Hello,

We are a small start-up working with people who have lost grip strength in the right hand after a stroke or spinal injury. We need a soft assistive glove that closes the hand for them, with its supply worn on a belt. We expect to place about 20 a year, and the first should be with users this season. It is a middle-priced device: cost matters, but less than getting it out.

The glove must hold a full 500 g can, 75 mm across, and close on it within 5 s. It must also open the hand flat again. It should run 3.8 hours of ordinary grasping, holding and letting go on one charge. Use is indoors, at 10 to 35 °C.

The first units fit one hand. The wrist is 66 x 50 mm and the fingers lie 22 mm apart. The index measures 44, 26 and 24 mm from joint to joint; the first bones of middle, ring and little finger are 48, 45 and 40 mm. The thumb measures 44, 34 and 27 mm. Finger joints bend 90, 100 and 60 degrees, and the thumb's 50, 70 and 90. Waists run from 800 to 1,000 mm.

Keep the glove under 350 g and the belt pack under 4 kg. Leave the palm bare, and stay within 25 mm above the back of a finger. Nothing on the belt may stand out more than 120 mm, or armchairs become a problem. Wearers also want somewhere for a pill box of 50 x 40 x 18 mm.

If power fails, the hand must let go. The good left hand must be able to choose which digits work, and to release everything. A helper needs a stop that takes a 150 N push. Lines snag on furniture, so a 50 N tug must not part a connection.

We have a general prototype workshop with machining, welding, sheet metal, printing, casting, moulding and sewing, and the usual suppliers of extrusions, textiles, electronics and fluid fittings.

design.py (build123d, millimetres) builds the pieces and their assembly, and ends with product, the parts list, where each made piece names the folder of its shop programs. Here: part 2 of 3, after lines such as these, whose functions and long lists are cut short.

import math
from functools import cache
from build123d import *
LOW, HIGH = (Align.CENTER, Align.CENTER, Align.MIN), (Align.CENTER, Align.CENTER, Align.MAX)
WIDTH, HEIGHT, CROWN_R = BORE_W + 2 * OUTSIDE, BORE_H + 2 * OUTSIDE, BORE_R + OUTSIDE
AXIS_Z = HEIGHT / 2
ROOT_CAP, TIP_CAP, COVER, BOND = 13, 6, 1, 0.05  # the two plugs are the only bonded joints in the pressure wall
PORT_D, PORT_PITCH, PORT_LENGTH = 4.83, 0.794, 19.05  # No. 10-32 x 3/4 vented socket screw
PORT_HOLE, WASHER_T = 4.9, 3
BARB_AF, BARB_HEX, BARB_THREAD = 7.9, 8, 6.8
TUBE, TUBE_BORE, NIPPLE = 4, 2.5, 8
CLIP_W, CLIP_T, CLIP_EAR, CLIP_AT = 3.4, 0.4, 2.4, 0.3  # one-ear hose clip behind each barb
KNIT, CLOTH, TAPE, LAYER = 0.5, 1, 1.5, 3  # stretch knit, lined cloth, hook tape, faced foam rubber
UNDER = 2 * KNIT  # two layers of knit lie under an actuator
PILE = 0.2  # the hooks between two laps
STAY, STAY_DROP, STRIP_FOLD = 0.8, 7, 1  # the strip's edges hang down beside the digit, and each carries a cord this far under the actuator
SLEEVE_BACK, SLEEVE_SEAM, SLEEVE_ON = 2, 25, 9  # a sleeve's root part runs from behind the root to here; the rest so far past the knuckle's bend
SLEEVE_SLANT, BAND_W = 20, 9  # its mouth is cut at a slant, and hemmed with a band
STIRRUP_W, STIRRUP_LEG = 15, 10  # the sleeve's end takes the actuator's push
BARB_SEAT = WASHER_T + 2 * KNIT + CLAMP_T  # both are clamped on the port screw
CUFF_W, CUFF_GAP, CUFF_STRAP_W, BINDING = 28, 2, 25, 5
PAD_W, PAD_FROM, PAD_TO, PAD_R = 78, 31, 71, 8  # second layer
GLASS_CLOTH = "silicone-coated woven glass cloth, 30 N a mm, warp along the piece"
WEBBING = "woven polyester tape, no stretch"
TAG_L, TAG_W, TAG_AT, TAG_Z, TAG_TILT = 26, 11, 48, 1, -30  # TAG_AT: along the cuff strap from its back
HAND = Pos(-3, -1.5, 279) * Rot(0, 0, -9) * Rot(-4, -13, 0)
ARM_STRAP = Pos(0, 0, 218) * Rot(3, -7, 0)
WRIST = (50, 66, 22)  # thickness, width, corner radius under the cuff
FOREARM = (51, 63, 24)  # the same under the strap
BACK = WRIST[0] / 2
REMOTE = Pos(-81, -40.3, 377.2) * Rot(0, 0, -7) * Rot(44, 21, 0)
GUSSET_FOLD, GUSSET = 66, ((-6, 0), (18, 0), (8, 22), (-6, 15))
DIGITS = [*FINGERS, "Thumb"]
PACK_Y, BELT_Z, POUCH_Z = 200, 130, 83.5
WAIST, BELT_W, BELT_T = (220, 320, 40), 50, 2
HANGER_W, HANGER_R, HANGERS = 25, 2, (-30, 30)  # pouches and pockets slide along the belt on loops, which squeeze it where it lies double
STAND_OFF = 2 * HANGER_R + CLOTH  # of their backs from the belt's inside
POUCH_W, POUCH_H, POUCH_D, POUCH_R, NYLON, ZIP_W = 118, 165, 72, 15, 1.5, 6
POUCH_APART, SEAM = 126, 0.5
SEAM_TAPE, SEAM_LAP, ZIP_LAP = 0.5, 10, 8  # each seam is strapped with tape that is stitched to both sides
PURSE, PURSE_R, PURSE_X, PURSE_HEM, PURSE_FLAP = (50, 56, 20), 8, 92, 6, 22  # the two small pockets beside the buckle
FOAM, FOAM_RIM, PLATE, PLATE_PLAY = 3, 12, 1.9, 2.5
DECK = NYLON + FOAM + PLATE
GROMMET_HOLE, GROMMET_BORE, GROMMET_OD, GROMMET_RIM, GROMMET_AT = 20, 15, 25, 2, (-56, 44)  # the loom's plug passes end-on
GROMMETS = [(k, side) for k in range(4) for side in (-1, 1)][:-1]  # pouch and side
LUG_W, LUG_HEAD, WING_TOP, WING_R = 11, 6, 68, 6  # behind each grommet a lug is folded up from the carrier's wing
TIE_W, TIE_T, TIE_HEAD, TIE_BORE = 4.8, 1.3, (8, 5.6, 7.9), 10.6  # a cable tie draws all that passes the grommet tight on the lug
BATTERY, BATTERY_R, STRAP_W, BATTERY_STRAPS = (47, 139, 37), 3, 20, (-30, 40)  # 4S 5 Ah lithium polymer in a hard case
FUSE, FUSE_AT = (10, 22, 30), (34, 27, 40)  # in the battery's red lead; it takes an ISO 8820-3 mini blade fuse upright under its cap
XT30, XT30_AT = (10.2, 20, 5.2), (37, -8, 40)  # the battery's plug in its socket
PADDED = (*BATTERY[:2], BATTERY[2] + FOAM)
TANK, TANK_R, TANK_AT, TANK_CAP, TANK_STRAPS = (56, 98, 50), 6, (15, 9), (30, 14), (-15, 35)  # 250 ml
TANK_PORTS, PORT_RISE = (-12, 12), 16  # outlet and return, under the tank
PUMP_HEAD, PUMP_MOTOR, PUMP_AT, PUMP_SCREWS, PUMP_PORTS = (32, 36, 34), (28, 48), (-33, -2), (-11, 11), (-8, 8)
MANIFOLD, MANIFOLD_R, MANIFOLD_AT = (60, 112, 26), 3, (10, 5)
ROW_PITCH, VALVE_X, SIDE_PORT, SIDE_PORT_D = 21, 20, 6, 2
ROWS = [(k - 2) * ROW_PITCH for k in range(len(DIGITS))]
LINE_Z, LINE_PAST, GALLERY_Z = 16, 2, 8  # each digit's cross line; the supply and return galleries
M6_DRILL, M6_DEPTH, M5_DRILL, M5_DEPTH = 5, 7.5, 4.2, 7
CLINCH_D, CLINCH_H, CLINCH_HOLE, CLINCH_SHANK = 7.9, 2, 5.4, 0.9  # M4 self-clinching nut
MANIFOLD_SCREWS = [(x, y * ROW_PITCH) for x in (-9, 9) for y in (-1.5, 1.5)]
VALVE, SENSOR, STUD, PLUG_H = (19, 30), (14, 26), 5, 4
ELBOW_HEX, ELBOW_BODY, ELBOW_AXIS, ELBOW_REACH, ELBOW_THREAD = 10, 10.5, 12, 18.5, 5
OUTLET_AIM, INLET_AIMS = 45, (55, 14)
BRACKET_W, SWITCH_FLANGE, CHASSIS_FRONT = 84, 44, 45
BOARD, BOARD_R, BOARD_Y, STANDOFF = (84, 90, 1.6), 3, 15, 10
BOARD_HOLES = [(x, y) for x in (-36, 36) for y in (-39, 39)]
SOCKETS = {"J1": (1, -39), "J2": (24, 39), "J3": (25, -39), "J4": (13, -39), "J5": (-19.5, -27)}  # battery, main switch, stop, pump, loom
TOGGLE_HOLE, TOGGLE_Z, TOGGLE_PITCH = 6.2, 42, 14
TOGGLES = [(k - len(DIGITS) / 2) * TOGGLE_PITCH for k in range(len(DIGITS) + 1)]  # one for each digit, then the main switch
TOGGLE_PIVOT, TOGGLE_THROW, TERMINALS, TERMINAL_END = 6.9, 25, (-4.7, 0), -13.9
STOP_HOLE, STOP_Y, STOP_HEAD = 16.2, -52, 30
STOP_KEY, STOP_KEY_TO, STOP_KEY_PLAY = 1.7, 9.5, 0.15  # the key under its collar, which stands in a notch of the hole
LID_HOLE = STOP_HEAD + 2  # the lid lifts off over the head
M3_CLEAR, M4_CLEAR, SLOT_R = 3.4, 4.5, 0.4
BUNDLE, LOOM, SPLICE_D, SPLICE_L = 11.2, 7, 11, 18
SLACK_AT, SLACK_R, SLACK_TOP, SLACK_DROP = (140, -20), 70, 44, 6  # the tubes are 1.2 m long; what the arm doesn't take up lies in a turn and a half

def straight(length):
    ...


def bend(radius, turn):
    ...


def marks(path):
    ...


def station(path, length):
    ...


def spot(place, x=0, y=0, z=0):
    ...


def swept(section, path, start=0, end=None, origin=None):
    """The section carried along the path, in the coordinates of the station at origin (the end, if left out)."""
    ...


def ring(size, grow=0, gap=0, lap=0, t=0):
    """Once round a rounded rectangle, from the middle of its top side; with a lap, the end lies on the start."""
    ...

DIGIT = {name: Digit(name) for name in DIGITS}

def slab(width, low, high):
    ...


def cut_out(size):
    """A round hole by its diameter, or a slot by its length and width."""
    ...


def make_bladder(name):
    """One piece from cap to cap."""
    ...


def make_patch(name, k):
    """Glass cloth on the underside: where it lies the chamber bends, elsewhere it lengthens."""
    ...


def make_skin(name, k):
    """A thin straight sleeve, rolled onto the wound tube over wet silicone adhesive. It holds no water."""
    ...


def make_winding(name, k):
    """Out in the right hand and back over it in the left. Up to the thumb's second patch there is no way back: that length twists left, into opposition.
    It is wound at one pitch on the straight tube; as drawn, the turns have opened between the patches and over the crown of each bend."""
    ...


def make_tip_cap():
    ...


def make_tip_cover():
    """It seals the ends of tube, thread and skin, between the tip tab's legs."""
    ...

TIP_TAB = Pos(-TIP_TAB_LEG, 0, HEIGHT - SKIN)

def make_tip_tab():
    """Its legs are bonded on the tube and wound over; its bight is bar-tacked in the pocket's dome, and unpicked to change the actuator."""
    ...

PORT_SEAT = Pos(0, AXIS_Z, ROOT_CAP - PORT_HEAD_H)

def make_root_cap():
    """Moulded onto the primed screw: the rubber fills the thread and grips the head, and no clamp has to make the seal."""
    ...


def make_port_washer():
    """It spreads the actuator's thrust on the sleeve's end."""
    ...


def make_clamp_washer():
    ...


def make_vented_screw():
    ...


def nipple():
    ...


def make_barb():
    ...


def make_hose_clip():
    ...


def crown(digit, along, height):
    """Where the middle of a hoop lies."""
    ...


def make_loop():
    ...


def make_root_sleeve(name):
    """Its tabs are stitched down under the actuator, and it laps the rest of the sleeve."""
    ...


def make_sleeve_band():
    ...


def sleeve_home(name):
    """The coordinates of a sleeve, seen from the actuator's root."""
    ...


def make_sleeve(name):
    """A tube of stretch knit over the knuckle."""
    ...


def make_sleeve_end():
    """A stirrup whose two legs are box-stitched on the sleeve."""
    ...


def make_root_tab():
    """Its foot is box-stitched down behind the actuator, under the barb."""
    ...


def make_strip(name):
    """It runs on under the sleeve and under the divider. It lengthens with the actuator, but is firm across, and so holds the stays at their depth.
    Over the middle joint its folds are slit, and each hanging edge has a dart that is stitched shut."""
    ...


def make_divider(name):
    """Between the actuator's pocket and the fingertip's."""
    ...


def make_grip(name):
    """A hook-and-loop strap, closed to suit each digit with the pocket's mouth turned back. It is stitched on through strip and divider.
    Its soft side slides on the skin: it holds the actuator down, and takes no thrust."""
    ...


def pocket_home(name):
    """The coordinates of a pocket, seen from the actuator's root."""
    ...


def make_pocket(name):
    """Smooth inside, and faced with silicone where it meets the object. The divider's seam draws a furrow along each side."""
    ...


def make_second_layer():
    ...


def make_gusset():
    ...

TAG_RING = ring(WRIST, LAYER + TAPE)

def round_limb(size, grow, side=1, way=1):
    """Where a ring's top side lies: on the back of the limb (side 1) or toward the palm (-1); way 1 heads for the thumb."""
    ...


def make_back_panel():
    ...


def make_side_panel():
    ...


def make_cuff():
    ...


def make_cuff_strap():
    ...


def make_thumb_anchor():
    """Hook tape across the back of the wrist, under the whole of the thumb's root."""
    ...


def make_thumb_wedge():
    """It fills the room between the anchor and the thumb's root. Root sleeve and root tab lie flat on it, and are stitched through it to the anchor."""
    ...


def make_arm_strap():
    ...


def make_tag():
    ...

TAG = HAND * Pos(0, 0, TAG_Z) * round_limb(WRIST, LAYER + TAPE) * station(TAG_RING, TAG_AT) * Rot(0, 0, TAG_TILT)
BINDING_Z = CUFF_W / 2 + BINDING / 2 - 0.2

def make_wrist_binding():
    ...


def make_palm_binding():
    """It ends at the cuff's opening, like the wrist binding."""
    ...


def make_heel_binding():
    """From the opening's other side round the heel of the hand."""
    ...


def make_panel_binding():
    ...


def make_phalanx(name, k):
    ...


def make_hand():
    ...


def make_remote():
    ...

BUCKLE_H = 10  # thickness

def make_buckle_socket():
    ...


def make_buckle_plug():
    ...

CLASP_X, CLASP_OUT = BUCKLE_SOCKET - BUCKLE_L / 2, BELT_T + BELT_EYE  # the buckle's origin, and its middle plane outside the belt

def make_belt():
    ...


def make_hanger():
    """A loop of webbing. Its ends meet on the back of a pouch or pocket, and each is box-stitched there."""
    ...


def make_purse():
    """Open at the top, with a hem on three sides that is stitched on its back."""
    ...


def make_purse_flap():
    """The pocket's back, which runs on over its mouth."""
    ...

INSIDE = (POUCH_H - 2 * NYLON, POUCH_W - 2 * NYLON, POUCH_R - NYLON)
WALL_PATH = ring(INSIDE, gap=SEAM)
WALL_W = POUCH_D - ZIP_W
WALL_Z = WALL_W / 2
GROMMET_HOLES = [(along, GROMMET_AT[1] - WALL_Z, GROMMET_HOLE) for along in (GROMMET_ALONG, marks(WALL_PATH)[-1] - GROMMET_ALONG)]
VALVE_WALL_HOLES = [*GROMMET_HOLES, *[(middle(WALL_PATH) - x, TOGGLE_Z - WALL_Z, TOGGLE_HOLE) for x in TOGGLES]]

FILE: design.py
CONTROL_HOLES = GROMMET_HOLES[1:]
CARRIER = (INSIDE[1] - 2 * PLATE_PLAY, INSIDE[0] - 2 * PLATE_PLAY, INSIDE[2] - PLATE_PLAY)
TO_FOLD, TO_EDGE = INSIDE[0] / 2 - 2 * PLATE, CARRIER[1] / 2  # from the middle of a carrier
VALVE_PATH = [straight(SWITCH_FLANGE), bend(PLATE, 90), straight(TO_FOLD + TO_EDGE)]
VALVE_MIDDLE = marks(VALVE_PATH)[2] + TO_FOLD
VALVE_HOLES = [
    *[(SWITCH_FLANGE - (TOGGLE_Z - DECK - PLATE), x, TOGGLE_HOLE) for x in TOGGLES],
    *[(VALVE_MIDDLE - MANIFOLD_AT[1] - y, -MANIFOLD_AT[0] - x, CLINCH_HOLE) for x, y in MANIFOLD_SCREWS],
]
CHASSIS_PATH = [straight(TO_EDGE + TO_FOLD), bend(PLATE, 90), straight(POUCH_D - NYLON - DECK - 3 * PLATE), bend(PLATE, 90), straight(CHASSIS_FRONT)]
STOP_ALONG = marks(CHASSIS_PATH)[4] + STOP_Y + TO_FOLD
CHASSIS_HOLES = [
    *[(TO_EDGE - BOARD_Y - y, x, M3_CLEAR) for x, y in BOARD_HOLES],
    (STOP_ALONG, 0, STOP_HOLE),
    (STOP_ALONG + STOP_KEY_TO / 2, 0, (STOP_KEY_TO + 2 * STOP_KEY_PLAY, STOP_KEY + 2 * STOP_KEY_PLAY)),
]
DECK_PATH, STRAP_SLOT = [straight(CARRIER[1])], (STRAP_W + 1, 5)
PUMP_HOLES = [
    *[(TO_EDGE - PUMP_AT[1] - y, -PUMP_AT[0], M3_CLEAR) for y in PUMP_SCREWS],
    *[(TO_EDGE - y, side * (TANK[0] / 2 + 0.5) - TANK_AT[0], STRAP_SLOT) for side in (-1, 1) for y in TANK_STRAPS],
]
BATTERY_HOLES = [(TO_EDGE - y, side * (BATTERY[0] / 2 + 0.5), STRAP_SLOT) for side in (-1, 1) for y in BATTERY_STRAPS]
CARRIERS = [(VALVE_PATH, VALVE_HOLES, VALVE_MIDDLE), (DECK_PATH, PUMP_HOLES, TO_EDGE), (DECK_PATH, BATTERY_HOLES, TO_EDGE), (CHASSIS_PATH, CHASSIS_HOLES, TO_EDGE)]
LUG_X, LUG_AT = (CARRIER[0] - LUG_W) / 2, TIE_BORE / 2 - GROMMET_AT[0] - PLATE  # across and along a carrier, to where the lug's fold begins
RELIEF = (CARRIER[0] - BRACKET_W) / 2 - LUG_W
LUG_PATH = [bend(PLATE, 90), straight(GROMMET_AT[1] - DECK - PLATE + TIE_BORE / 2 + LUG_HEAD)]
LUG_SLOTS = [(marks(LUG_PATH)[-1] - LUG_HEAD - TIE_BORE / 2 + side * (TIE_BORE + TIE_T) / 2, 0, (TIE_T + 1, TIE_W + 1)) for side in (-1, 1)]


def pierced(width, thick, path, holes, origin, wing=None):
    """A band with holes, each (length along it, across, size); a wing widens it about its origin."""
    home = station(path, origin).inverse()
    with BuildPart() as band:
        add(swept(slab(width, 0, thick), path, origin=origin))
        if wing:
            extrude(wing, thick)
        for along, across, size in holes:
            extrude(home * station(path, along) * Pos(0, across, 0) * cut_out(size), 1.5 * thick, both=True, mode=Mode.SUBTRACT)
    return band.part


def plate(size, thick, holes=(), window=None):
    """A rounded plate with round holes (x, y, diameter) and a window."""
    with BuildPart() as part:
        with BuildSketch():
            RectangleRounded(*size)
            for x, y, diameter in holes:
                with Locations((x, y)):
                    Circle(diameter / 2, mode=Mode.SUBTRACT)
            if window:
                RectangleRounded(*window, mode=Mode.SUBTRACT)
        extrude(amount=thick)
    return part.part


def wings():
    """They widen a carrier onto the sides of its foam frame, with a relief beside each lug's fold."""
    with BuildSketch() as section:
        with Locations((LUG_AT, 0)):
            Rectangle(LUG_AT + WING_TOP, CARRIER[0], align=(Align.MAX, Align.CENTER))
        fillet(section.vertices().group_by(Axis.X)[0], WING_R)
        with Locations(*[(LUG_AT, side * (BRACKET_W + RELIEF) / 2) for side in (-1, 1)]):
            SlotOverall(2 * RELIEF, RELIEF, mode=Mode.SUBTRACT)
    return section.sketch


def lugs_of(pouch):
    """Where they lie across the carrier."""
    return [-side * LUG_X for k, side in GROMMETS if k == pouch]


def carrier(pouch):
    with BuildPart() as part:
        add(pierced(BRACKET_W, PLATE, *CARRIERS[pouch], wings()))
        for across in lugs_of(pouch):
            add(Pos(LUG_AT, across) * pierced(LUG_W, PLATE, LUG_PATH, LUG_SLOTS, 0))
    return part.part


def make_pouch_wall():
    return pierced(WALL_W, NYLON, WALL_PATH, GROMMET_HOLES, 0)


def make_valve_wall():
    return pierced(WALL_W, NYLON, WALL_PATH, VALVE_WALL_HOLES, 0)


def make_control_wall():
    return pierced(WALL_W, NYLON, WALL_PATH, CONTROL_HOLES, 0)


def pouch_outline(grow):
    return (POUCH_W + 2 * grow, POUCH_H + 2 * grow, POUCH_R + grow)


def make_pouch_panel():
    return plate(pouch_outline(-NYLON), NYLON)


def make_control_lid():
    return plate(pouch_outline(-NYLON), NYLON, [(0, STOP_Y, LID_HOLE)])


def make_seam_tape():
    """Folded round the edge between back and wall; one end runs on up the seam where the wall's ends meet."""
    with BuildPart() as tape:
        with Locations((0, 0, -SEAM_TAPE)):
            add(plate(pouch_outline(SEAM_TAPE), SEAM_TAPE, window=pouch_outline(-NYLON - SEAM_LAP)))
        add(plate(pouch_outline(SEAM_TAPE), SEAM_LAP, window=pouch_outline(0)))
        with Locations((0, -(POUCH_H + SEAM_TAPE) / 2, 0)):
            Box(2 * SEAM_LAP, SEAM_TAPE, WALL_W - ZIP_LAP, align=LOW)
    return tape.part


def make_zip():
    """One of its tapes laps the wall, the other folds over the lid."""
    with BuildPart() as zipper:
        add(plate(pouch_outline(0), ZIP_W, window=pouch_outline(-NYLON)))
        with Locations((0, 0, -ZIP_LAP)):
            add(plate(pouch_outline(SEAM_TAPE), ZIP_LAP + ZIP_W, window=pouch_outline(0)))
        with Locations((0, 0, ZIP_W)):
            add(plate(pouch_outline(SEAM_TAPE), SEAM_TAPE, window=pouch_outline(-NYLON - ZIP_LAP)))
        with Locations((0, 0, 1)):
            add(plate(pouch_outline(1), ZIP_W - 2, window=pouch_outline(0)))  # its teeth
        with Locations((POUCH_W / 4, POUCH_H / 2, ZIP_W / 2)):
            Box(11, 3, ZIP_W - 1, align=(Align.CENTER, Align.MIN, Align.CENTER))  # slider
        with Locations((POUCH_W / 4, POUCH_H / 2 + 2, ZIP_W / 2)):
            Box(22, 1, ZIP_W - 2, align=(Align.MAX, Align.MIN, Align.CENTER))  # its pull
    return zipper.part


def make_foam_frame():
    return plate(CARRIER, FOAM, window=(CARRIER[0] - 2 * FOAM_RIM, CARRIER[1] - 2 * FOAM_RIM, FOAM))


def make_valve_carrier():
    return carrier(0)


def make_pump_carrier():
    return carrier(1)


def make_battery_carrier():
    return carrier(2)


def make_chassis():
    return carrier(3)


def make_battery_pad():
    return plate((*BATTERY[:2], BATTERY_R), FOAM)


def strap_path(size):
    return ring((size[2] + PLATE, size[0], TAPE), lap=2 * STRAP_W, t=TAPE)


def make_battery_strap():
    return swept(slab(STRAP_W, 0, TAPE), strap_path(PADDED), origin=0)


def make_tank_strap():
    return swept(slab(STRAP_W, 0, TAPE), strap_path(TANK), origin=0)


def drilled(diameter, depth, thread=0, thread_depth=0):
    """A hole down from z = 0 with the point of a 118 degree drill, and a thread at its mouth."""
    with BuildPart() as hole:
        Cylinder(diameter / 2, depth, align=HIGH)
        with Locations((0, 0, -depth)):
            Cone(0, diameter / 2, 0.3 * diameter, align=HIGH)
        if thread:
            Cylinder(thread / 2, thread_depth, align=HIGH)
    return hole.part


def make_manifold():
    """Each digit's line joins its fill valve, its sensor, its drain valve and its outlet; each valve's side port goes down to a gallery."""
    wide, long, high = MANIFOLD
    with BuildPart() as block:
        add(plate((wide, long, MANIFOLD_R), high))
        with Locations(*[(x, y, high) for x in (-VALVE_X, 0, VALVE_X) for y in ROWS]):
            add(drilled(M5_DRILL, high - LINE_Z, 5, M5_DEPTH), mode=Mode.SUBTRACT)
        with Locations(*[(x, y + SIDE_PORT, high) for x in (-VALVE_X, VALVE_X) for y in ROWS]):
            add(drilled(SIDE_PORT_D, high - GALLERY_Z), mode=Mode.SUBTRACT)
        with Locations(*[Location((-wide / 2, y, LINE_Z), (0, -90, 0)) for y in ROWS]):
            add(drilled(M6_DRILL, wide / 2 + VALVE_X + LINE_PAST, 6, M6_DEPTH), mode=Mode.SUBTRACT)
        with Locations(*[Location((x, end * long / 2, GALLERY_Z), (-90 * end, 0, 0)) for x in (-VALVE_X, VALVE_X) for end in (-1, 1)]):
            add(drilled(M6_DRILL, long / 2 + 1, 6, M6_DEPTH), mode=Mode.SUBTRACT)
        with Locations(*[(x, y, high) for x, y in MANIFOLD_SCREWS]):
            Hole(M4_CLEAR / 2)
    return block.part


def make_board():
    return plate((*BOARD[:2], BOARD_R), BOARD[2], [(x, y, 3.2) for x, y in BOARD_HOLES])


# Bought parts of the pack
def make_battery():
    with BuildPart() as battery:
        Box(*BATTERY, align=LOW)
        fillet(battery.edges(), BATTERY_R)
    return battery.part


def make_battery_plug():
    with BuildPart() as plug:
        Box(*XT30)
        chamfer(plug.edges().filter_by(Axis.Y).group_by(Axis.X)[0], 1.5)  # the key
    return plug.part


def make_fuse_holder():
    with BuildPart() as holder:
        Box(*FUSE)
        fillet(holder.edges().filter_by(Axis.Y), 2)
    return holder.part


def make_tank():
    with BuildPart() as tank:
        Box(*TANK, align=LOW)
        fillet(tank.edges(), TANK_R)
        with Locations(Location((0, TANK[1] / 2, TANK[2] / 2), (-90, 0, 0))):
            Cylinder(TANK_CAP[0] / 2, TANK_CAP[1], align=LOW)
        with Locations(*[Location((x, -TANK[1] / 2, PORT_RISE), (90, 0, 0)) for x in TANK_PORTS]):
            add(nipple())
    return tank.part


def make_pump():
    with BuildPart() as pump:
        Box(*PUMP_HEAD, align=LOW)
        fillet(pump.edges().filter_by(Axis.Y), 3)
        with Locations(Location((0, PUMP_HEAD[1] / 2, PUMP_HEAD[2] / 2), (-90, 0, 0))):
            Cylinder(PUMP_MOTOR[0] / 2, PUMP_MOTOR[1], align=LOW)
        with Locations(*[Location((x, -PUMP_HEAD[1] / 2, PORT_RISE), (90, 0, 0)) for x in PUMP_PORTS]):
            add(nipple())
        with Locations(*[(0, y, 0) for y in PUMP_SCREWS]):
            Cylinder(1.5, 7, align=LOW, mode=Mode.SUBTRACT)
    return pump.part


def make_valve():
    """Stud-mounted: one port in the stud, the other in a ring groove inside the face seal."""
    with BuildPart() as valve:
        Cylinder(VALVE[0] / 2, VALVE[1] - PLUG_H, align=LOW)
        chamfer(valve.edges().group_by(Axis.Z)[-1], 1)
        with Locations(*[(0, y, VALVE[1] - PLUG_H) for y in (-6, 6)]):
            Hole(1, 3)  # for a pin spanner
        with Locations((0, 0, VALVE[1])):
            Box(6, 4, PLUG_H, align=HIGH)  # its lead's plug
        with BuildSketch():
            Circle(SIDE_PORT + 1)
            Circle(SIDE_PORT - 1, mode=Mode.SUBTRACT)
        extrude(amount=1.5, mode=Mode.SUBTRACT)
        Cylinder(2.5, STUD, align=HIGH)
        Cylinder(SIDE_PORT_D / 2, 2 * STUD, mode=Mode.SUBTRACT)
    return valve.part


def make_sensor():
    with BuildPart() as sensor:
        with BuildSketch():
            RegularPolygon(SENSOR[0] / 2, 6, major_radius=False)
        extrude(amount=6)
        Cylinder(SENSOR[0] / 2 - 0.5, SENSOR[1] - PLUG_H, align=LOW)
        with Locations((0, 0, SENSOR[1])):
            Box(9, 4, PLUG_H, align=HIGH)  # its lead's plug
        Cylinder(2.5, STUD, align=HIGH)
        Cylinder(SIDE_PORT_D / 2, 2 * STUD, mode=Mode.SUBTRACT)
    return sensor.part


def make_elbow():
    with BuildPart() as elbow:
        with BuildSketch():
            RegularPolygon(ELBOW_HEX / 2, 6, major_radius=False)
        extrude(amount=4)
        Cylinder(3, ELBOW_THREAD, align=HIGH)
        Cylinder(ELBOW_HEX / 2 - 0.5, ELBOW_AXIS, align=LOW)
        with Locations(Location((-ELBOW_BODY / 2, 0, ELBOW_AXIS), (0, 90, 0))):
            Cylinder(ELBOW_BODY / 2, ELBOW_REACH + ELBOW_BODY / 2 - 2, align=LOW)
            Cylinder(TUBE, ELBOW_REACH + ELBOW_BODY / 2, align=LOW)  # release collar
        with Locations(Location((ELBOW_REACH, 0, ELBOW_AXIS), (0, 90, 0))):
            Cylinder(TUBE / 2 + 0.1, ELBOW_REACH + TUBE / 2, align=HIGH, mode=Mode.SUBTRACT)
        with Locations((0, 0, ELBOW_AXIS)):
            Cylinder(TUBE_BORE / 2, ELBOW_AXIS + ELBOW_THREAD, align=HIGH, mode=Mode.SUBTRACT)
    return elbow.part


def make_gallery_plug():
    with BuildPart() as plug:
        Cylinder(3, 6, align=HIGH)
        with BuildSketch():
            RegularPolygon(1.5, 6, major_radius=False)
        extrude(amount=-2.4, mode=Mode.SUBTRACT)
    return plug.part


def make_button_screw(d, length):
    head, high = 1.9 * d, 0.55 * d
    with BuildPart() as screw:
        Cylinder(head / 2, high, align=LOW)
        fillet(screw.edges().group_by(Axis.Z)[-1], 0.8 * high)
        Cylinder(d / 2, length, align=HIGH)
        with BuildSketch(Plane.XY.offset(high)):
            RegularPolygon((d + 1) / 4, 6, major_radius=False)
        extrude(amount=-0.6 * high, mode=Mode.SUBTRACT)
    return screw.part


def make_cap_screw(d, length):
    with BuildPart() as screw:
        Cylinder(1.5 * d / 2 + 0.5, d, align=LOW)
        chamfer(screw.edges().group_by(Axis.Z)[-1], 0.1 * d)
        Cylinder(d / 2, length, align=HIGH)
        with BuildSketch(Plane.XY.offset(d)):
            RegularPolygon((d - 1) / 2, 6, major_radius=False)
        extrude(amount=-0.55 * d, mode=Mode.SUBTRACT)
    return screw.part


def make_clinch_nut():
    with BuildPart() as nut:
        Cylinder(CLINCH_D / 2, CLINCH_H, align=LOW)
        Cylinder(CLINCH_HOLE / 2, CLINCH_SHANK, align=HIGH)
        Hole(2)
    return nut.part


def hex_ring(across, bore, high):
    with BuildPart() as part:
        with BuildSketch():
            RegularPolygon(across / 2, 6, major_radius=False)
            Circle(bore / 2, mode=Mode.SUBTRACT)
        extrude(amount=high)
    return part.part


def make_standoff():
    return hex_ring(5.5, 3, STANDOFF)


def make_toggle():
    with BuildPart() as toggle:
        Box(13.2, 7.9, 9.7, align=HIGH)
        Cylinder(3, 9, align=LOW)
        with Locations((0, 0, 4.5)):
            Cylinder(2.2, 9, align=LOW, mode=Mode.SUBTRACT)
        with Locations(*[(x, 0, TERMINAL_END) for x in TERMINALS]):
            Box(0.8, 2, 4.2, align=LOW)
    return toggle.part


def make_toggle_lever():
    """Switched on."""
    with BuildPart() as lever:
        with Locations(Location((0, 0, TOGGLE_PIVOT), (0, -TOGGLE_THROW / 2, 0))):
            Sphere(2.15)
            Cone(1, 1.5, 12.6, align=LOW)
        fillet(lever.edges().sort_by(Axis.Z)[-1], 1.2)
    return lever.part


def make_toggle_nut():
    return hex_ring(8, 6, 2)


def make_stop_body():
    with BuildPart() as body:
        Cylinder(10, 5, align=LOW)
        Cylinder(8, 9.5, align=HIGH)
        Box(STOP_KEY, STOP_KEY_TO, STOP_KEY, align=(Align.CENTER, Align.MIN, Align.MAX))
        with Locations((0, 0, 5)):
            Cylinder(6.7, 10, mode=Mode.SUBTRACT)
    return body.part


def make_stop_head():
    with BuildPart() as head:
        with Locations((0, 0, 27)):
            Cylinder(STOP_HEAD / 2, 14, align=HIGH)
        fillet(head.edges().group_by(Axis.Z)[-1], 7)
        with Locations((0, 0, 4)):
            Cylinder(6.6, 12, align=LOW)
    return head.part


def make_stop_nut():
    with BuildPart() as nut:
        Cylinder(10, 4, align=HIGH)
        with PolarLocations(10, 12):
            Cylinder(1, 4, align=HIGH, mode=Mode.SUBTRACT)
        Hole(8)
    return nut.part


def make_stop_contacts():
    with BuildPart() as contacts:
        with Locations((0, 0, -9.5)):
            Box(20, 20, 6, align=HIGH)
            Box(17.6, 17.8, 18.5, align=HIGH)
        with Locations((-4.4, 6.6, -28), (4.4, 6.6, -28)):
            Box(2.8, 0.5, 6, align=HIGH)  # terminals
    return contacts.part


def make_grommet():
    with BuildPart() as grommet:
        Cylinder(GROMMET_HOLE / 2, NYLON, align=HIGH)
        with Locations((0, 0, GROMMET_RIM / 2), (0, 0, -NYLON - GROMMET_RIM / 2)):
            Cylinder(GROMMET_OD / 2, GROMMET_RIM)
        Hole(GROMMET_BORE / 2)
    return grommet.part


def make_cable_tie():
    """Round the bundle and through the lug's two slots, with its head behind the lug."""
    r = TIE_BORE / 2
    with BuildPart() as tie:
        with BuildSketch():
            for grow, mode in ((TIE_T, Mode.ADD), (0, Mode.SUBTRACT)):
                Circle(r + grow, mode=mode)
                Rectangle(2 * (r + grow), r + PLATE + grow, align=(Align.CENTER, Align.MAX), mode=mode)
        extrude(amount=TIE_W / 2, both=True)
        with Locations((0, -r - PLATE)):
            Box(*TIE_HEAD, align=(Align.CENTER, Align.MAX, Align.CENTER))
    return tie.part


def make_splice():
    with BuildPart() as splice:
        Cylinder(SPLICE_D / 2, SPLICE_L, align=LOW)
        chamfer(splice.edges(), 0.5)
    return splice.part


# Where the pouches hang, from the wearer's left round the back to the right
def on_belt(x, y, out):
    return Plane((x, PACK_Y + y, POUCH_Z), Vector(0, 0, 1).cross(Vector(out)), out).location


HIP, SPINE = WAIST[1] / 2 + STAND_OFF, WAIST[0] / 2 + STAND_OFF
POUCHES = [on_belt(HIP, 0, (1, 0, 0)), on_belt(POUCH_APART / 2, SPINE, (0, 1, 0)), on_belt(-POUCH_APART / 2, SPINE, (0, 1, 0)), on_belt(-HIP, 0, (-1, 0, 0))]
VALVES, PUMP, CELLS, CONTROL = POUCHES
PURSES = [Plane((x, PACK_Y - SPINE, BELT_Z), (1, 0, 0), (0, -1, 0)).location for x in (-PURSE_X, PURSE_X)]
HUNG = [*[pouch * Pos(x, BELT_Z - POUCH_Z, 0) for pouch in POUCHES for x in HANGERS], *PURSES]
TANK_PLACE, PUMP_PLACE = PUMP * Pos(*TANK_AT, DECK), PUMP * Pos(*PUMP_AT, DECK)
NIPPLES = [place * Location((x, -size[1] / 2, PORT_RISE), (90, 0, 0)) for place, size, ports in ((TANK_PLACE, TANK, TANK_PORTS), (PUMP_PLACE, PUMP_HEAD, PUMP_PORTS)) for x in ports]
BLOCK = VALVES * Pos(*MANIFOLD_AT, DECK)
OUTLETS = [BLOCK * Pos(-MANIFOLD[0] / 2, y, LINE_Z) * Rot(0, -90, 0) * Rot(0, 0, -OUTLET_AIM) for y in ROWS]
INLETS = [BLOCK * Pos(x, -MANIFOLD[1] / 2, GALLERY_Z) * Rot(90, 0, 0) * Rot(0, 0, 90 - aim) for x, aim in zip((-VALVE_X, VALVE_X), INLET_AIMS)]
*SWITCHES, MAIN = [VALVES * Plane((x, INSIDE[0] / 2 - PLATE, TOGGLE_Z), (0, 0, 1), (0, 1, 0)).location for x in TOGGLES]  # under the free left hand
STOP = CONTROL * Pos(0, STOP_Y, POUCH_D - NYLON)  # on the chassis alone
PCB = CONTROL * Pos(0, BOARD_Y, DECK + STANDOFF)
SPLICE = VALVES * Pos(36, GROMMET_AT[0], GROMMET_AT[1] + 4) * Rot(0, -90, 0)
ROUND_WALL = Plane((SEAM / 2, -INSIDE[0] / 2, 0), (1, 0, 0), (0, -1, 0)).location
BENT = Plane((0, 0, DECK), (0, -1, 0), (0, 0, -1)).location  # a carrier in its pouch
ACROSS = Plane.YZ.location  # turns a part that is built along z onto a path


def port(digit, along, way=1):
    return digit.at(0) * ACROSS * Pos(0, AXIS_Z, along) * Rot(0, 90 - 90 * way, 0)


def strap_round(size):
    return Pos(-STRAP_W, 0, DECK + size[2])


# Tubes and cables
def lead(d, finish, *points, on=None):
    """A tube or cable; a point may come with its direction. on: each point's body, if not the fixed one."""
    points = [p if isinstance(p, tuple) else (p, None) for p in points]
    ways = [way or (points[min(k + 1, len(points) - 1)][0] - p).normalized() + (p - points[max(k - 1, 0)][0]).normalized() if 0 < k < len(points) - 1 else way for k, (p, way) in enumerate(points)]
    return {"d": d, "finish": finish, "through": [[body, list(p), list(way.normalized())] for body, (p, _), way in zip(on or ["hand"] * len(points), points, ways)]}


def aimed(place, x, y, z, way):
    return spot(place, x, y, z), spot(place, *way) - place.position


def through_grommet(pouch, side, way, y=0, z=0):
    return aimed(pouch, side * POUCH_W / 2, GROMMET_AT[0] + y, GROMMET_AT[1] + z, (way, 0, 0))


def through_tie(pouch, side, way, y=0, z=0):
    return aimed(pouch, side * (LUG_X - TIE_W / 2), GROMMET_AT[0] + y, GROMMET_AT[1] + z, (way, 0, 0))


def along_belt(first, last, y, z):
    """From the tie in one pouch through the grommets to the tie in the next; between the back and a hip it swings round the belt's corner."""
    way = last - first
    return [through(POUCHES[k], side, way, y, z) for through, k, side in ((through_tie, first, way), (through_grommet, first, way), (through_grommet, last, -way), (through_tie, last, -way))]


def on_loom(d, turn, lift=0):
    """The place in the bundle of a lead that lies against the loom."""
    return (LOOM + d) / 2 * math.cos(math.radians(turn)), (LOOM + d) / 2 * math.sin(math.radians(turn)) + lift


BUNDLE_WAY = [Plane(at, (1, 0, 0), way).location for at, way in (((50, 14, 226), (0.08, 0, -1)), ((51, 14, 150), (0, 0, -1)))]
SLACK = [aimed(Pos(*SLACK_AT, SLACK_TOP - SLACK_DROP * k) * Rot(0, 0, 90 * k), -SLACK_R, 0, 0, (0, -1, -0.4 if k == 0 else -0.05)) for k in range(7)]
CLIMBS = [*[[(44, y, 24, (2, 0, -1)), (57, y + 1, 7, (0, 0.2, -1))] for y in (-33, -11, 11)], [], [(38, 42, -2, (-0.1, -0.1, -1))]]  # over the thumb's root
ARCHES = [[(50, -10, -10)], [(55, 3, -21)], [(41, 16, -22)], [(48, 31, 8), (44, 27, -16)], [(38, 36, -20)]]  # over the back of the wrist
TO_OUTLETS = [[(-35, -41, 45), (-32, -16, 41)], [(-32, -42, 49), (-27, -8, 48)], [(-31, -45, 53), (-29, -4, 63)], [(-38, -58, 43)], [(-37, -49, 42)]]  # in the valve pouch
LANES, OUTLET_OF = (4, 0, 1, 2, 3), (2, 3, 4, 0, 1)  # each digit's place in the bundle, and its row of the manifold


def bundle_places():
    """Frames along the bundle, each turned no more than it must from the one before; the last two are in the grommet and in the tie."""
    frames, across = list(BUNDLE_WAY), BUNDLE_WAY[-1].x_axis.direction
    for at, way in [((58, 16, 90), (0.2, -0.15, -1)), *SLACK, through_grommet(VALVES, -1, 1), through_tie(VALVES, -1, 1)]:
        way = Vector(way).normalized()
        across = across - way * across.dot(way)
        frames.append(Plane(at, across, way).location)
    return frames


def barb_of(digit):
    return port(digit, -BARB_SEAT - BARB_HEX, -1)


def on_nipple(place, way=1):
    """A hose that is pushed right on, leaving (1) or arriving (-1)."""
    return [aimed(place, 0, 0, z, (0, 0, way)) for z in (0, NIPPLE)][::way]


def digit_tube(k):
    turn = Rot(0, 0, 72 * LANES[k] + 36)
    run = [aimed(place * turn, BUNDLE / 2 - TUBE / 2, 0, 0, (0, 0, 1)) for place in bundle_places()]
    return lead(TUBE, "black rubber", *on_nipple(barb_of(DIGIT[DIGITS[k]])), *[aimed(HAND, *p) for p in CLIMBS[k]], *[spot(HAND, *p) for p in ARCHES[k]], *run, *[spot(VALVES, *p) for p in TO_OUTLETS[k]],
                aimed(OUTLETS[OUTLET_OF[k]], ELBOW_REACH, 0, ELBOW_AXIS, (-1, 0, 0)))


def tether(k):
    """A cord from under the tag to the forearm strap, which keeps the actuators from drawing the cuff up the hand."""
    round_cuff = HAND * round_limb(WRIST, LAYER + TAPE)
    return lead(1.5, "light grey plastic", aimed(TAG, 1 - TAG_L / 2, 4 * k - 2, 0, (-1, 0, -0.3)), spot(round_cuff * station(TAG_RING, 22), 0, 9 + 3 * k, 2 * TAPE), spot(HAND, 33, 2 - 5 * k, -12), spot(HAND, 31, 14 - 9 * k, -30),
                aimed(ARM_STRAP, FOREARM[0] / 2 + 2 * TAPE + PILE + 0.7, 5 - 5 * k, 0, (0, 0, -1)))


def digit_stay(digit, side):
    """The tension member that takes the actuator's thrust from the pocket back to the root. It is bar-tacked along the root sleeve's foot and, past the end joint, to the pocket's side.
    Between them it runs free under a zigzag stitch on the strip's edge, so near the joints that a fist needs 26 more of it, where the actuator needs 58. What is spare lies gathered there"""
    at, links, edge = digit.marks, links_of(digit), side * (digit.pocket_w - STAY) / 2
    foot = [(0, along, side * (WIDTH / 2 + UNDER), STAY / 2 - KNIT) for along in (0, digit.seam - SLEEVE_BACK)]
    hem = [(k, along, edge, -STAY_DROP) for k, along in ((1, digit.strip[0]), (1, at[3]), (2, at[4]), (2, at[5]), (3, at[6]), (3, at[7]))]
    points = [aimed(digit.at(along), 0, y, z, (1, 0, 0)) for _, along, y, z in foot + hem]
    return {**lead(STAY, "black fabric", *points, on=[links[k] for k, *_ in foot + hem]), "bought": f"braided aramid cord {STAY} mm, black, 600 N, set {digit.ride(digit.posed) - digit.room:.0f} longer than drawn"}


def bundle_stay():
    """A cord from the cuff strap to the first lacing. It is shorter than the tubes' arches, so a pull on the bundle goes to the cuff and not to the barbs."""
    return lead(2, "black fabric", aimed(HAND, BACK + LAYER + 2 * TAPE + 1, 8, -8, (0, 0, -1)), spot(HAND, 34, 11, -32), aimed(BUNDLE_WAY[0], -BUNDLE / 2 - 1, 0, 0, (0, 0, 1)))


def lacing(place):
    """Two turns of cord keep the five tubes together."""
    return lead(2, "black fabric", *[aimed(place * Rot(0, 0, 90 * k), BUNDLE / 2 + 1, 0, k / 2, (0, 1, 0)) for k in range(10)])


def into_socket(name, dx=0):
    return aimed(PCB, SOCKETS[name][0] + dx, SOCKETS[name][1], BOARD[2] + 7, (0, 0, -1))


def over_battery(y, d):
    return [aimed(CELLS, side * BATTERY[0] / 2, GROMMET_AT[0] + y, DECK + PADDED[2] + d / 2 + 0.5, (1, 0, 0)) for side in (-1, 1)]

def pack_leads():
    plug, fuse = CELLS * Pos(XT30_AT), CELLS * Pos(FUSE_AT)
    tank_out, tank_in, pump_out, pump_in = NIPPLES
    lift = (BUNDLE - LOOM) / 2  # of the loom, where the two hoses lie under it
    collars = [aimed(place, ELBOW_REACH, 0, ELBOW_AXIS, (-1, 0, 0)) for place in INLETS]
    leads = [
        lead(TUBE, "clear", *on_nipple(tank_out), aimed(PUMP, -11, -62, DECK + PORT_RISE, (-1, 0, 0)), aimed(PUMP, -25, -48, DECK + PORT_RISE, (0, 1, 0)), *on_nipple(pump_in, -1)),
        lead(TUBE, "clear", *on_nipple(pump_out), aimed(PUMP, -34, -44, 30, (0.1, -0.9, 1.1)), *along_belt(1, 0, *on_loom(TUBE, -68, lift)), spot(VALVES, 28, -55, 39), collars[0]),
        lead(TUBE, "clear", *on_nipple(tank_in), aimed(PUMP, 8, -69, 30, (-1, 0, 0.2)), *along_belt(1, 0, *on_loom(TUBE, -112, lift)), collars[1]),
        lead(LOOM, "grey plastic", aimed(SPLICE, 0, 0, 0, (0, 0, -1)), *along_belt(0, 1, 0, lift), *along_belt(1, 2, 0, 0), *over_battery(0, LOOM), *along_belt(2, 3, 0, 0), aimed(CONTROL, -22, -34, 46, (0.2, 1, 0)), into_socket("J5")),
        lead(2, "red plastic", aimed(CELLS, BATTERY[0] / 2, 56, DECK + 22, (1, 0, 0)), aimed(fuse, 0, FUSE[1] / 2, 0, (0, -1, 0))),
        lead(2, "red plastic", aimed(fuse, 0, -FUSE[1] / 2, 0, (0, -1, 0)), aimed(plug, -2.5, XT30[1] / 2, 0, (0, -1, 0))),
        lead(2, "black plastic", aimed(CELLS, BATTERY[0] / 2, 61, DECK + 22, (1, 0, 0)), aimed(fuse, 9, FUSE[1] / 2, 0, (0, -1, 0)), aimed(plug, 2.5, XT30[1] / 2, 0, (0, -1, 0))),
    ]
    for side, colour in ((-1, "red plastic"), (1, "black plastic")):
        lane, main_turn = on_loom(1.6, 168 - 12 * side), -12 - 12 * side
        leads += [
            lead(1.6, colour, aimed(PUMP_PLACE, 4 * side, PUMP_HEAD[1] / 2 + PUMP_MOTOR[1], 24, (0, 1, 0.4)), spot(PUMP, -28, 70 + side, 50), spot(PUMP, side - 5, 45, 64), aimed(PUMP, 12 + side, -46, 58, (0.3, -1, -0.3)),
                 *along_belt(1, 2, *lane), *over_battery(side - 6.5, 1.6), *along_belt(2, 3, *lane), spot(CONTROL, -24, side - 55, 33), spot(CONTROL, -5, side - 38, 35), spot(CONTROL, 7, side - 29, 37), into_socket("J4", -1.5 * side)),
            lead(2, colour, aimed(plug, 2.5 * side, -XT30[1] / 2, 0, (0, -1, 0)), aimed(plug, 2.5 * side, -39, -1, (0, -1, 0)), *along_belt(2, 3, *on_loom(2, 14 * side - 90)), spot(CONTROL, -30, side - 48, 31), spot(CONTROL, side - 9, -30, 35 - side), into_socket("J1", 2 * side)),
            lead(1.6, "orange plastic", aimed(MAIN, TERMINALS[side < 0], 0, TERMINAL_END, (0, 0, -1)), aimed(VALVES, 44, 48, 39 - side, (0, -1, 0)), aimed(VALVES, 41, -45, 45 - side, (0, -1, 0)),
                 *along_belt(0, 1, *on_loom(1.6, main_turn, lift)), *along_belt(1, 2, *on_loom(1.6, main_turn)), *over_battery(6 + side, 1.6), *along_belt(2, 3, *on_loom(1.6, main_turn)),
                 aimed(CONTROL, -32 - side, -36, 47, (0.1, 1, 0.4)), spot(CONTROL, -24 - side, -8, 56), spot(CONTROL, 14, 46 + side, 48), into_socket("J2", 2.1 * side)),
        ]
    for x, (_, high), colours in ((-VALVE_X, VALVE, ("red", "blue")), (0, SENSOR, ("red", "yellow", "black")), (VALVE_X, VALVE, ("red", "blue"))):
        for k, (y, (aside, up)) in enumerate(zip(ROWS, ((0, 4.5), (-6, 3.3), (6, 3.3), (-6, 4.5), (6, 4.5)))):  # past the plugs below
            for n, colour in enumerate(colours):
                core = n - (len(colours) - 1) / 2
                lane, level = x + aside + 1.2 * core, MANIFOLD[2] + VALVE[1] + up
                run = [aimed(BLOCK, lane, along, level, (0, -1, 0)) for along in ((y - 9, ROWS[0]) if k else (y - 6,))]
                leads.append(lead(1.1, colour + " plastic", aimed(BLOCK, x + 3 * core, y, MANIFOLD[2] + high, (0, 0, 1)), *run,
                                  spot(BLOCK, lane / 2 - 12, -MANIFOLD[1] / 2 - 2, level - 6), aimed(SPLICE, 1.2 * (k - 2), 1.2 * (x / 8 + core), SPLICE_L, (0, 0, -1))))
    for n, x in enumerate(TERMINALS):
        for k, switch in enumerate(SWITCHES):
            high, out = TOGGLE_Z + 4 + 1.2 * k, 49 + 1.2 * n
            leads.append(lead(1.1, "white plastic", aimed(switch, x, 0, TERMINAL_END, (0, 0, -1)), aimed(VALVES, TOGGLES[k] + 7, 59.5 + 1.2 * n, (high + TOGGLE_Z + x) / 2, (1, 0, 0)), aimed(VALVES, out, 48, high, (0, -1, 0)),
                              aimed(VALVES, out, -42, high + 4, (0, -1, 0)), aimed(SPLICE * Rot(0, 0, 15 * (k + 5 * n) - 10), 4.3, 0, 0, (0, 0, 1))))
    for side in (-1, 1):
        leads.append(lead(1.6, "red plastic", aimed(STOP, 4.4 * side, 6.6, -34, (0, 0, -1)), spot(CONTROL, 14 + 3 * side, -40, 29), spot(CONTROL, 23 + 2 * side, -30, 33), into_socket("J3", 1.25 * side)))
    return leads


# Names of the copies
def copy_of(digit, kind, k=None):
    """The four fingers share their root sleeves, and what covers them beyond their first loop."""
    shared = not digit.thumb and (bool(k) or kind in ("pocket", "divider", "strap", "root sleeve"))
    words = ["Finger" if shared else digit.name, *([] if k is None else [digit.axes[k]]), kind]
    return f"{' '.join(words)}-{DIGITS.index(digit.name) + 1 if shared else 1}"


def loops_of(digit):
    return [f"Loop-{2 * DIGITS.index(digit.name) + k + 1}" for k in range(len(digit.loops))]


def links_of(digit):
    return ["hand", *[f"{digit.name.lower()} link {k}" for k in (1, 2, 3)]]


def axes_of(digit):
    return [f"{digit.name} {axis}".lower() for axis in digit.axes]


def many(name, count):
    return [f"{name}-{k + 1}" for k in range(count)]


if __name__ == "__main__":
    digits = index, middle_finger, third, little, thumb = list(DIGIT.values())
    fingers = digits[:4]
    lid = Pos(0, 0, POUCH_D - NYLON)
    clasp = Plane((CLASP_X, PACK_Y - WAIST[0] / 2 - CLASP_OUT + BUCKLE_H / 2, BELT_Z), (1, 0, 0), (0, -1, 0)).location
    assembly = Compound(children=[
        HAND * make_hand(),  # Hand-1
        REMOTE * make_remote(),  # Remote control-1
        index.links[0] * make_phalanx("Index", 0),  # Index MCP phalanx-1
        middle_finger.links[0] * make_phalanx("Middle", 0),  # Middle MCP phalanx-1
        third.links[0] * make_phalanx("Ring", 0),  # Ring MCP phalanx-1
        little.links[0] * make_phalanx("Little", 0),  # Little MCP phalanx-1
        *[d.links[1] * make_phalanx("Index", 1) for d in fingers],  # Finger PIP phalanx
        *[d.links[2] * make_phalanx("Index", 2) for d in fingers],  # Finger DIP phalanx
        thumb.links[0] * make_phalanx("Thumb", 0),  # Thumb CMC phalanx-1
        thumb.links[1] * make_phalanx("Thumb", 1),  # Thumb MCP phalanx-1
        thumb.links[2] * make_phalanx("Thumb", 2),  # Thumb IP phalanx-1
        HAND * make_back_panel(),  # Back panel-1
        HAND * make_side_panel(),  # Side panel-1
        HAND * round_limb(WRIST, 0, -1) * Pos(CUFF_GAP / 2, 0, 0) * make_cuff(),  # Cuff-1
        HAND * round_limb(WRIST, LAYER, -1, -1) * Pos(WRIST[2] - WRIST[1] / 2, 0, 0) * make_cuff_strap(),  # Cuff strap-1
        HAND * Pos(0, 0, -BINDING_Z) * round_limb(WRIST, BINDING / 2, -1) * Pos(CUFF_GAP / 2, 0, 0) * make_wrist_binding(),  # Wrist binding-1
        HAND * Pos(0, 0, BINDING_Z) * round_limb(WRIST, BINDING / 2) * Pos(CUFF_GAP / 2, 0, 0) * make_palm_binding(),  # Palm binding-1
        HAND * Pos(0, 0, BINDING_Z) * round_limb(WRIST, BINDING / 2) * Pos(CUFF_GAP / 2, 0, 0) * make_heel_binding(),  # Heel binding-1
        HAND * make_panel_binding(),  # Panel binding-1
        TAG * make_tag(),  # Tag-1
        HAND * make_thumb_anchor(),  # Thumb anchor-1
        thumb.place * make_thumb_wedge(),  # Thumb wedge-1
        ARM_STRAP * round_limb(FOREARM, 0, way=-1) * Pos(FOREARM[2] - FOREARM[1] / 2, 0, 0) * make_arm_strap(),  # Forearm strap-1
        HAND * Plane((BACK + LAYER, 0, (PAD_FROM + PAD_TO) / 2), (0, 0, 1), (1, 0, 0)).location * make_second_layer(),  # Second layer-1
        thumb.at(thumb.mouth) * Pos(0, thumb.pocket_w / 2, -UNDER - STRIP_FOLD) * Rot(-GUSSET_FOLD, 0, 0) * make_gusset(),  # Thumb gusset-1
        index.place * make_bladder("Index"),  # Index bladder-1
        index.at(index.patches[0][1]) * make_patch("Index", 0),  # Index MCP patch-1
        index.place * make_winding("Index", 0),  # Index MCP winding-1
        index.place * make_skin("Index", 0),  # Index MCP skin-1
        index.place * sleeve_home("Index") * make_sleeve("Index"),  # Index sleeve-1
        index.at(index.strip[1]) * make_strip("Index"),  # Index strip-1
        middle_finger.place * make_bladder("Middle"),  # Middle bladder-1
        middle_finger.at(middle_finger.patches[0][1]) * make_patch("Middle", 0),  # Middle MCP patch-1
        middle_finger.place * make_winding("Middle", 0),  # Middle MCP winding-1
        middle_finger.place * make_skin("Middle", 0),  # Middle MCP skin-1
        middle_finger.place * sleeve_home("Middle") * make_sleeve("Middle"),  # Middle sleeve-1
        middle_finger.at(middle_finger.strip[1]) * make_strip("Middle"),  # Middle strip-1
        third.place * make_bladder("Ring"),  # Ring bladder-1
        third.at(third.patches[0][1]) * make_patch("Ring", 0),  # Ring MCP patch-1
        third.place * make_winding("Ring", 0),  # Ring MCP winding-1
        third.place * make_skin("Ring", 0),  # Ring MCP skin-1
        third.place * sleeve_home("Ring") * make_sleeve("Ring"),  # Ring sleeve-1
        third.at(third.strip[1]) * make_strip("Ring"),  # Ring strip-1
        little.place * make_bladder("Little"),  # Little bladder-1
        little.at(little.patches[0][1]) * make_patch("Little", 0),  # Little MCP patch-1
        little.place * make_winding("Little", 0),  # Little MCP winding-1
        little.place * make_skin("Little", 0),  # Little MCP skin-1
        little.place * sleeve_home("Little") * make_sleeve("Little"),  # Little sleeve-1
        little.at(little.strip[1]) * make_strip("Little"),  # Little strip-1
        thumb.place * make_bladder("Thumb"),  # Thumb bladder-1
        thumb.at(thumb.patches[0][1]) * make_patch("Thumb", 0),  # Thumb CMC patch-1
        thumb.place * make_winding("Thumb", 0),  # Thumb CMC winding-1
        thumb.place * make_skin("Thumb", 0),  # Thumb CMC skin-1
        thumb.at(thumb.patches[1][1]) * make_patch("Thumb", 1),  # Thumb MCP patch-1
        thumb.at(thumb.zones[1][0]) * make_winding("Thumb", 1),  # Thumb MCP winding-1
        thumb.at(thumb.skins[1][0]) * make_skin("Thumb", 1),  # Thumb MCP skin-1
        thumb.at(thumb.patches[2][1]) * make_patch("Thumb", 2),  # Thumb IP patch-1
        thumb.at(thumb.zones[2][0]) * make_winding("Thumb", 2),  # Thumb IP winding-1
        thumb.at(thumb.skins[2][0]) * make_skin("Thumb", 2),  # Thumb IP skin-1
        thumb.place * sleeve_home("Thumb") * make_sleeve("Thumb"),  # Thumb sleeve-1
        thumb.at(thumb.strip[1]) * make_strip("Thumb"),  # Thumb strip-1
        crown(thumb, (thumb.seam - SLEEVE_BACK) / 2, HEIGHT + KNIT) * make_root_sleeve("Thumb"),  # Thumb root sleeve-1
        thumb.at(thumb.end) * make_divider("Thumb"),  # Thumb divider-1
        crown(thumb, thumb.grip, -UNDER - KNIT) * make_grip("Thumb"),  # Thumb strap-1
        thumb.place * pocket_home("Thumb") * make_pocket("Thumb"),  # Thumb pocket-1
        *[crown(d, (d.seam - SLEEVE_BACK) / 2, HEIGHT + KNIT) * make_root_sleeve("Index") for d in fingers],  # Finger root sleeve
        *[d.at(d.patches[1][1]) * make_patch("Index", 1) for d in fingers],  # Finger PIP patch
        *[d.at(d.zones[1][0]) * make_winding("Index", 1) for d in fingers],  # Finger PIP winding
        *[d.at(d.skins[1][0]) * make_skin("Index", 1) for d in fingers],  # Finger PIP skin
        *[d.at(d.patches[2][1]) * make_patch("Index", 2) for d in fingers],  # Finger DIP patch
        *[d.at(d.zones[2][0]) * make_winding("Index", 2) for d in fingers],  # Finger DIP winding
        *[d.at(d.skins[2][0]) * make_skin("Index", 2) for d in fingers],  # Finger DIP skin
        *[d.at(d.end) * make_divider("Index") for d in fingers],  # Finger divider
        *[crown(d, d.grip, -UNDER - KNIT) * make_grip("Index") for d in fingers],  # Finger strap
        *[d.place * pocket_home(d.name) * make_pocket("Index") for d in fingers],  # Finger pocket
        *[crown(d, s, HEIGHT) * make_loop() for d in digits for s in d.loops],  # Loop
        *[crown(d, d.mouth - BAND_W / 2, HEIGHT + KNIT) * make_sleeve_band() for d in digits],  # Sleeve band
        *[d.place * Plane((STIRRUP_LEG, 0, 0), (-1, 0, 0), (0, 0, -1)).location * make_sleeve_end() for d in digits],  # Sleeve end
        *[d.place * Plane((-WASHER_T - 2 * KNIT, 0, HEIGHT), (0, 0, -1), (1, 0, 0)).location * make_root_tab() for d in digits],  # Root tab
        *[d.at(d.end) * TIP_TAB * make_tip_tab() for d in digits],  # Tip tab
        *[d.place * ACROSS * make_root_cap() for d in digits],  # Root cap
        *[d.at(d.end - TIP_CAP) * ACROSS * make_tip_cap() for d in digits],  # Tip cap
        *[d.at(d.end) * ACROSS * make_tip_cover() for d in digits],  # Tip cover
        *[d.place * ACROSS * PORT_SEAT * make_vented_screw() for d in digits],  # Vented screw
        *[d.at(-WASHER_T) * ACROSS * make_port_washer() for d in digits],  # Port washer
        *[port(d, -BARB_SEAT) * make_clamp_washer() for d in digits],  # Clamp washer
        *[port(d, -BARB_SEAT, -1) * make_barb() for d in digits],  # Barb
        *[place * Pos(0, 0, CLIP_AT) * make_hose_clip() for place in [*map(barb_of, digits), *NIPPLES]],  # Hose clip
        Plane((0, PACK_Y + WAIST[0] / 2, BELT_Z), (1, 0, 0), (0, 1, 0)).location * make_belt(),  # Belt-1
        clasp * make_buckle_socket(),  # Buckle socket-1
        clasp * make_buckle_plug(),  # Buckle plug-1
        *[place * Plane((0, 0, -CLOTH), (0, 1, 0), (0, 0, 1)).location * make_hanger() for place in HUNG],  # Belt loop
        *[place * Pos(0, 0, NYLON) * make_purse() for place in PURSES],  # Belt pocket
        *[place * Plane((0, -PURSE[1] / 2 - PURSE_HEM, NYLON), (0, 1, 0), (0, 0, -1)).location * make_purse_flap() for place in PURSES],  # Pocket flap
        *[place * make_pouch_panel() for place in [*POUCHES, *[p * lid for p in POUCHES[:3]]]],  # Pouch panel
        CONTROL * lid * make_control_lid(),  # Control lid-1
        VALVES * Pos(0, 0, WALL_Z) * ROUND_WALL * make_valve_wall(),  # Valve wall-1
        *[p * Pos(0, 0, WALL_Z) * ROUND_WALL * make_pouch_wall() for p in (PUMP, CELLS)],  # Pouch wall
        CONTROL * Pos(0, 0, WALL_Z) * ROUND_WALL * make_control_wall(),  # Control wall-1
        *[p * make_seam_tape() for p in POUCHES],  # Seam tape
        *[p * Pos(0, 0, WALL_W) * make_zip() for p in POUCHES],  # Zip
        *[p * Pos(0, 0, NYLON) * make_foam_frame() for p in POUCHES],  # Foam frame
        *[POUCHES[k] * Pos(side * POUCH_W / 2, *GROMMET_AT) * Rot(0, 90 * side, 0) * make_grommet() for k, side in GROMMETS],  # Grommet
        *[POUCHES[k] * Pos(side * LUG_X, *GROMMET_AT) * Rot(0, 90, 0) * make_cable_tie() for k, side in GROMMETS],  # Cable tie
        VALVES * BENT * make_valve_carrier(),  # Valve carrier-1
        BLOCK * make_manifold(),  # Manifold-1
        *[BLOCK * Pos(x, y, -PLATE) * Rot(180, 0, 0) * make_clinch_nut() for x, y in MANIFOLD_SCREWS],  # Clinch nut
        *[BLOCK * Pos(x, y, MANIFOLD[2]) * make_cap_screw(4, 30) for x, y in MANIFOLD_SCREWS],  # Manifold screw
        *[BLOCK * Pos(-VALVE_X, y, MANIFOLD[2]) * make_valve() for y in ROWS],  # Fill valve
        *[BLOCK * Pos(VALVE_X, y, MANIFOLD[2]) * make_valve() for y in ROWS],  # Drain valve
        *[BLOCK * Pos(0, y, MANIFOLD[2]) * make_sensor() for y in ROWS],  # Pressure sensor
        *[place * make_elbow() for place in OUTLETS + INLETS],  # Elbow
        *[BLOCK * Pos(x, MANIFOLD[1] / 2, GALLERY_Z) * Rot(-90, 0, 0) * make_gallery_plug() for x in (-VALVE_X, VALVE_X)],  # Gallery plug
        SPLICE * make_splice(),  # Loom splice-1
        PUMP * BENT * make_pump_carrier(),  # Pump carrier-1
        PUMP_PLACE * make_pump(),  # Pump-1
        *[PUMP_PLACE * Pos(0, y, -PLATE) * Rot(180, 0, 0) * make_button_screw(3, 8) for y in PUMP_SCREWS],  # Pump screw
        TANK_PLACE * make_tank(),  # Reservoir-1
        *[PUMP * Pos(TANK_AT[0], y, 0) * strap_round(TANK) * make_tank_strap() for y in TANK_STRAPS],  # Reservoir strap
        CELLS * BENT * make_battery_carrier(),  # Battery carrier-1
        CELLS * Pos(0, 0, DECK) * make_battery_pad(),  # Battery pad-1
        CELLS * Pos(0, 0, DECK + FOAM) * make_battery(),  # Battery-1
        CELLS * Pos(XT30_AT) * make_battery_plug(),  # Battery plug-1
        CELLS * Pos(FUSE_AT) * make_fuse_holder(),  # Battery fuse-1
        *[CELLS * Pos(0, y, 0) * strap_round(PADDED) * make_battery_strap() for y in BATTERY_STRAPS],  # Battery strap
        CONTROL * BENT * make_chassis(),  # Chassis-1
        PCB * make_board(),  # Control board-1
        *[PCB * Pos(x, y, -STANDOFF) * make_standoff() for x, y in BOARD_HOLES],  # Standoff
        *[PCB * Pos(x, y, z) * Rot(turn, 0, 0) * make_button_screw(3, 6) for z, turn in ((-STANDOFF - PLATE, 180), (BOARD[2], 0)) for x, y in BOARD_HOLES],  # Board screw
        *[place * make_toggle() for place in SWITCHES],  # Digit switch
        MAIN * make_toggle(),  # Main switch-1
        *[place * make_toggle_lever() for place in (*SWITCHES, MAIN)],  # Switch lever
        *[place * Pos(0, 0, PLATE + NYLON) * make_toggle_nut() for place in (*SWITCHES, MAIN)],  # Switch nut
        STOP * make_stop_body(),  # Stop body-1
        STOP * make_stop_head(),  # Stop button-1
        STOP * Pos(0, 0, -PLATE) * make_stop_nut(),  # Stop nut-1
        STOP * make_stop_contacts(),  # Stop contacts-1
    ])

    BLACK, GLASS, SALMON, FLESH = "#1c1d22 fabric", "#ecd2c0 fabric", "#eaa583 rubber", "#d49a5a rubber"
    pieces, bodies, joins, joints, slings, drives, tools, flows, actuators = {}, {"hand": []}, [], [], [], [], [], [], []

    def made(copy, material, finish, **more):
        name = copy.rpartition("-")[0]
        pieces[name] = {"folder": name.lower().replace(" ", "_"), "material": material, "finish": finish, **more}

    def bought(copy, what, material=None, finish=None, grams=None, **more):
        pieces[copy.rpartition("-")[0]] = {"bought": what, **{k: v for k, v in dict(material=material, finish=finish, grams=grams).items() if v}, **more}

    def thread(male, d, pitch, start, end, x=0, y=0):
        return {"male": male, "d": d, "pitch": pitch, "from": [x, y, start], "to": [x, y, end]}

    def put(copies, way, travel=40):
        return {"put": [copies] if isinstance(copies, str) else copies, "from": list(way), "travel": travel}

    def laid(copies, how="wound"):
        return [{"put": [copy], "in_place": how} for copy in copies]

    bought("Hand-1", "the wearer's right hand and forearm", "silicone", FLESH, 1500, prop=True)
    bought("Remote control-1", "television remote control", "ABS", "#b9b8ae plastic", 110, prop=True)
    for name in ("Back panel", "Side panel", "Cuff"):  # fabric-faced foam rubber
        made(name + "-1", "fabric", BLACK)
    for name in ("Cuff strap", "Thumb anchor", "Forearm strap", "Second layer", "Thumb gusset", "Sleeve band", "Belt", "Belt loop", "Belt pocket", "Pocket flap", "Pouch panel", "Control lid", "Valve wall", "Pouch wall", "Control wall", "Reservoir strap", "Battery strap"):
        made(name + "-1", "fabric", BLACK)
    for name in ("Sleeve end", "Root tab", "Loop"):
        made(name + "-1", "fabric", BLACK, stock=WEBBING)
    made("Tip tab-1", "silicone", GLASS, stock=GLASS_CLOTH)
    made("Thumb wedge-1", "PA12", "#1c1d22 plastic")
    made("Tag-1", "fabric", "#e6dcd2 fabric")
    for name in ("Wrist", "Palm", "Heel", "Panel"):
        bought(f"{name} binding-1", "folded binding tape 12 mm, cut to length", "fabric", "#56708c fabric", 2)
    for name in ("Root cap", "Tip cap", "Tip cover"):
        made(name + "-1", "silicone", SALMON)
    made("Port washer-1", "acrylic", "clear")
    bought("Vented screw-1", "vented socket screw No. 10-32 x 3/4, stainless", "stainless steel 304", "stainless steel", 3.4, threads=[thread(True, PORT_D, PORT_PITCH, 0, -PORT_LENGTH)])
    bought("Clamp washer-1", "ISO7089 M5", "stainless steel 304", "blackened steel")
    bought("Hose clip-1", "one-ear hose clip for 4 mm tube, stainless, black oxide", "stainless steel 304", "blackened steel", 0.3)
    bought("Barb-1", "barbed adapter, No. 10-32 female to 2.5 mm bore, brass, lacquered black, with thread lock and sealant", "brass", "black paint", 2.7, threads=[thread(False, PORT_D, PORT_PITCH, 0, BARB_THREAD)])
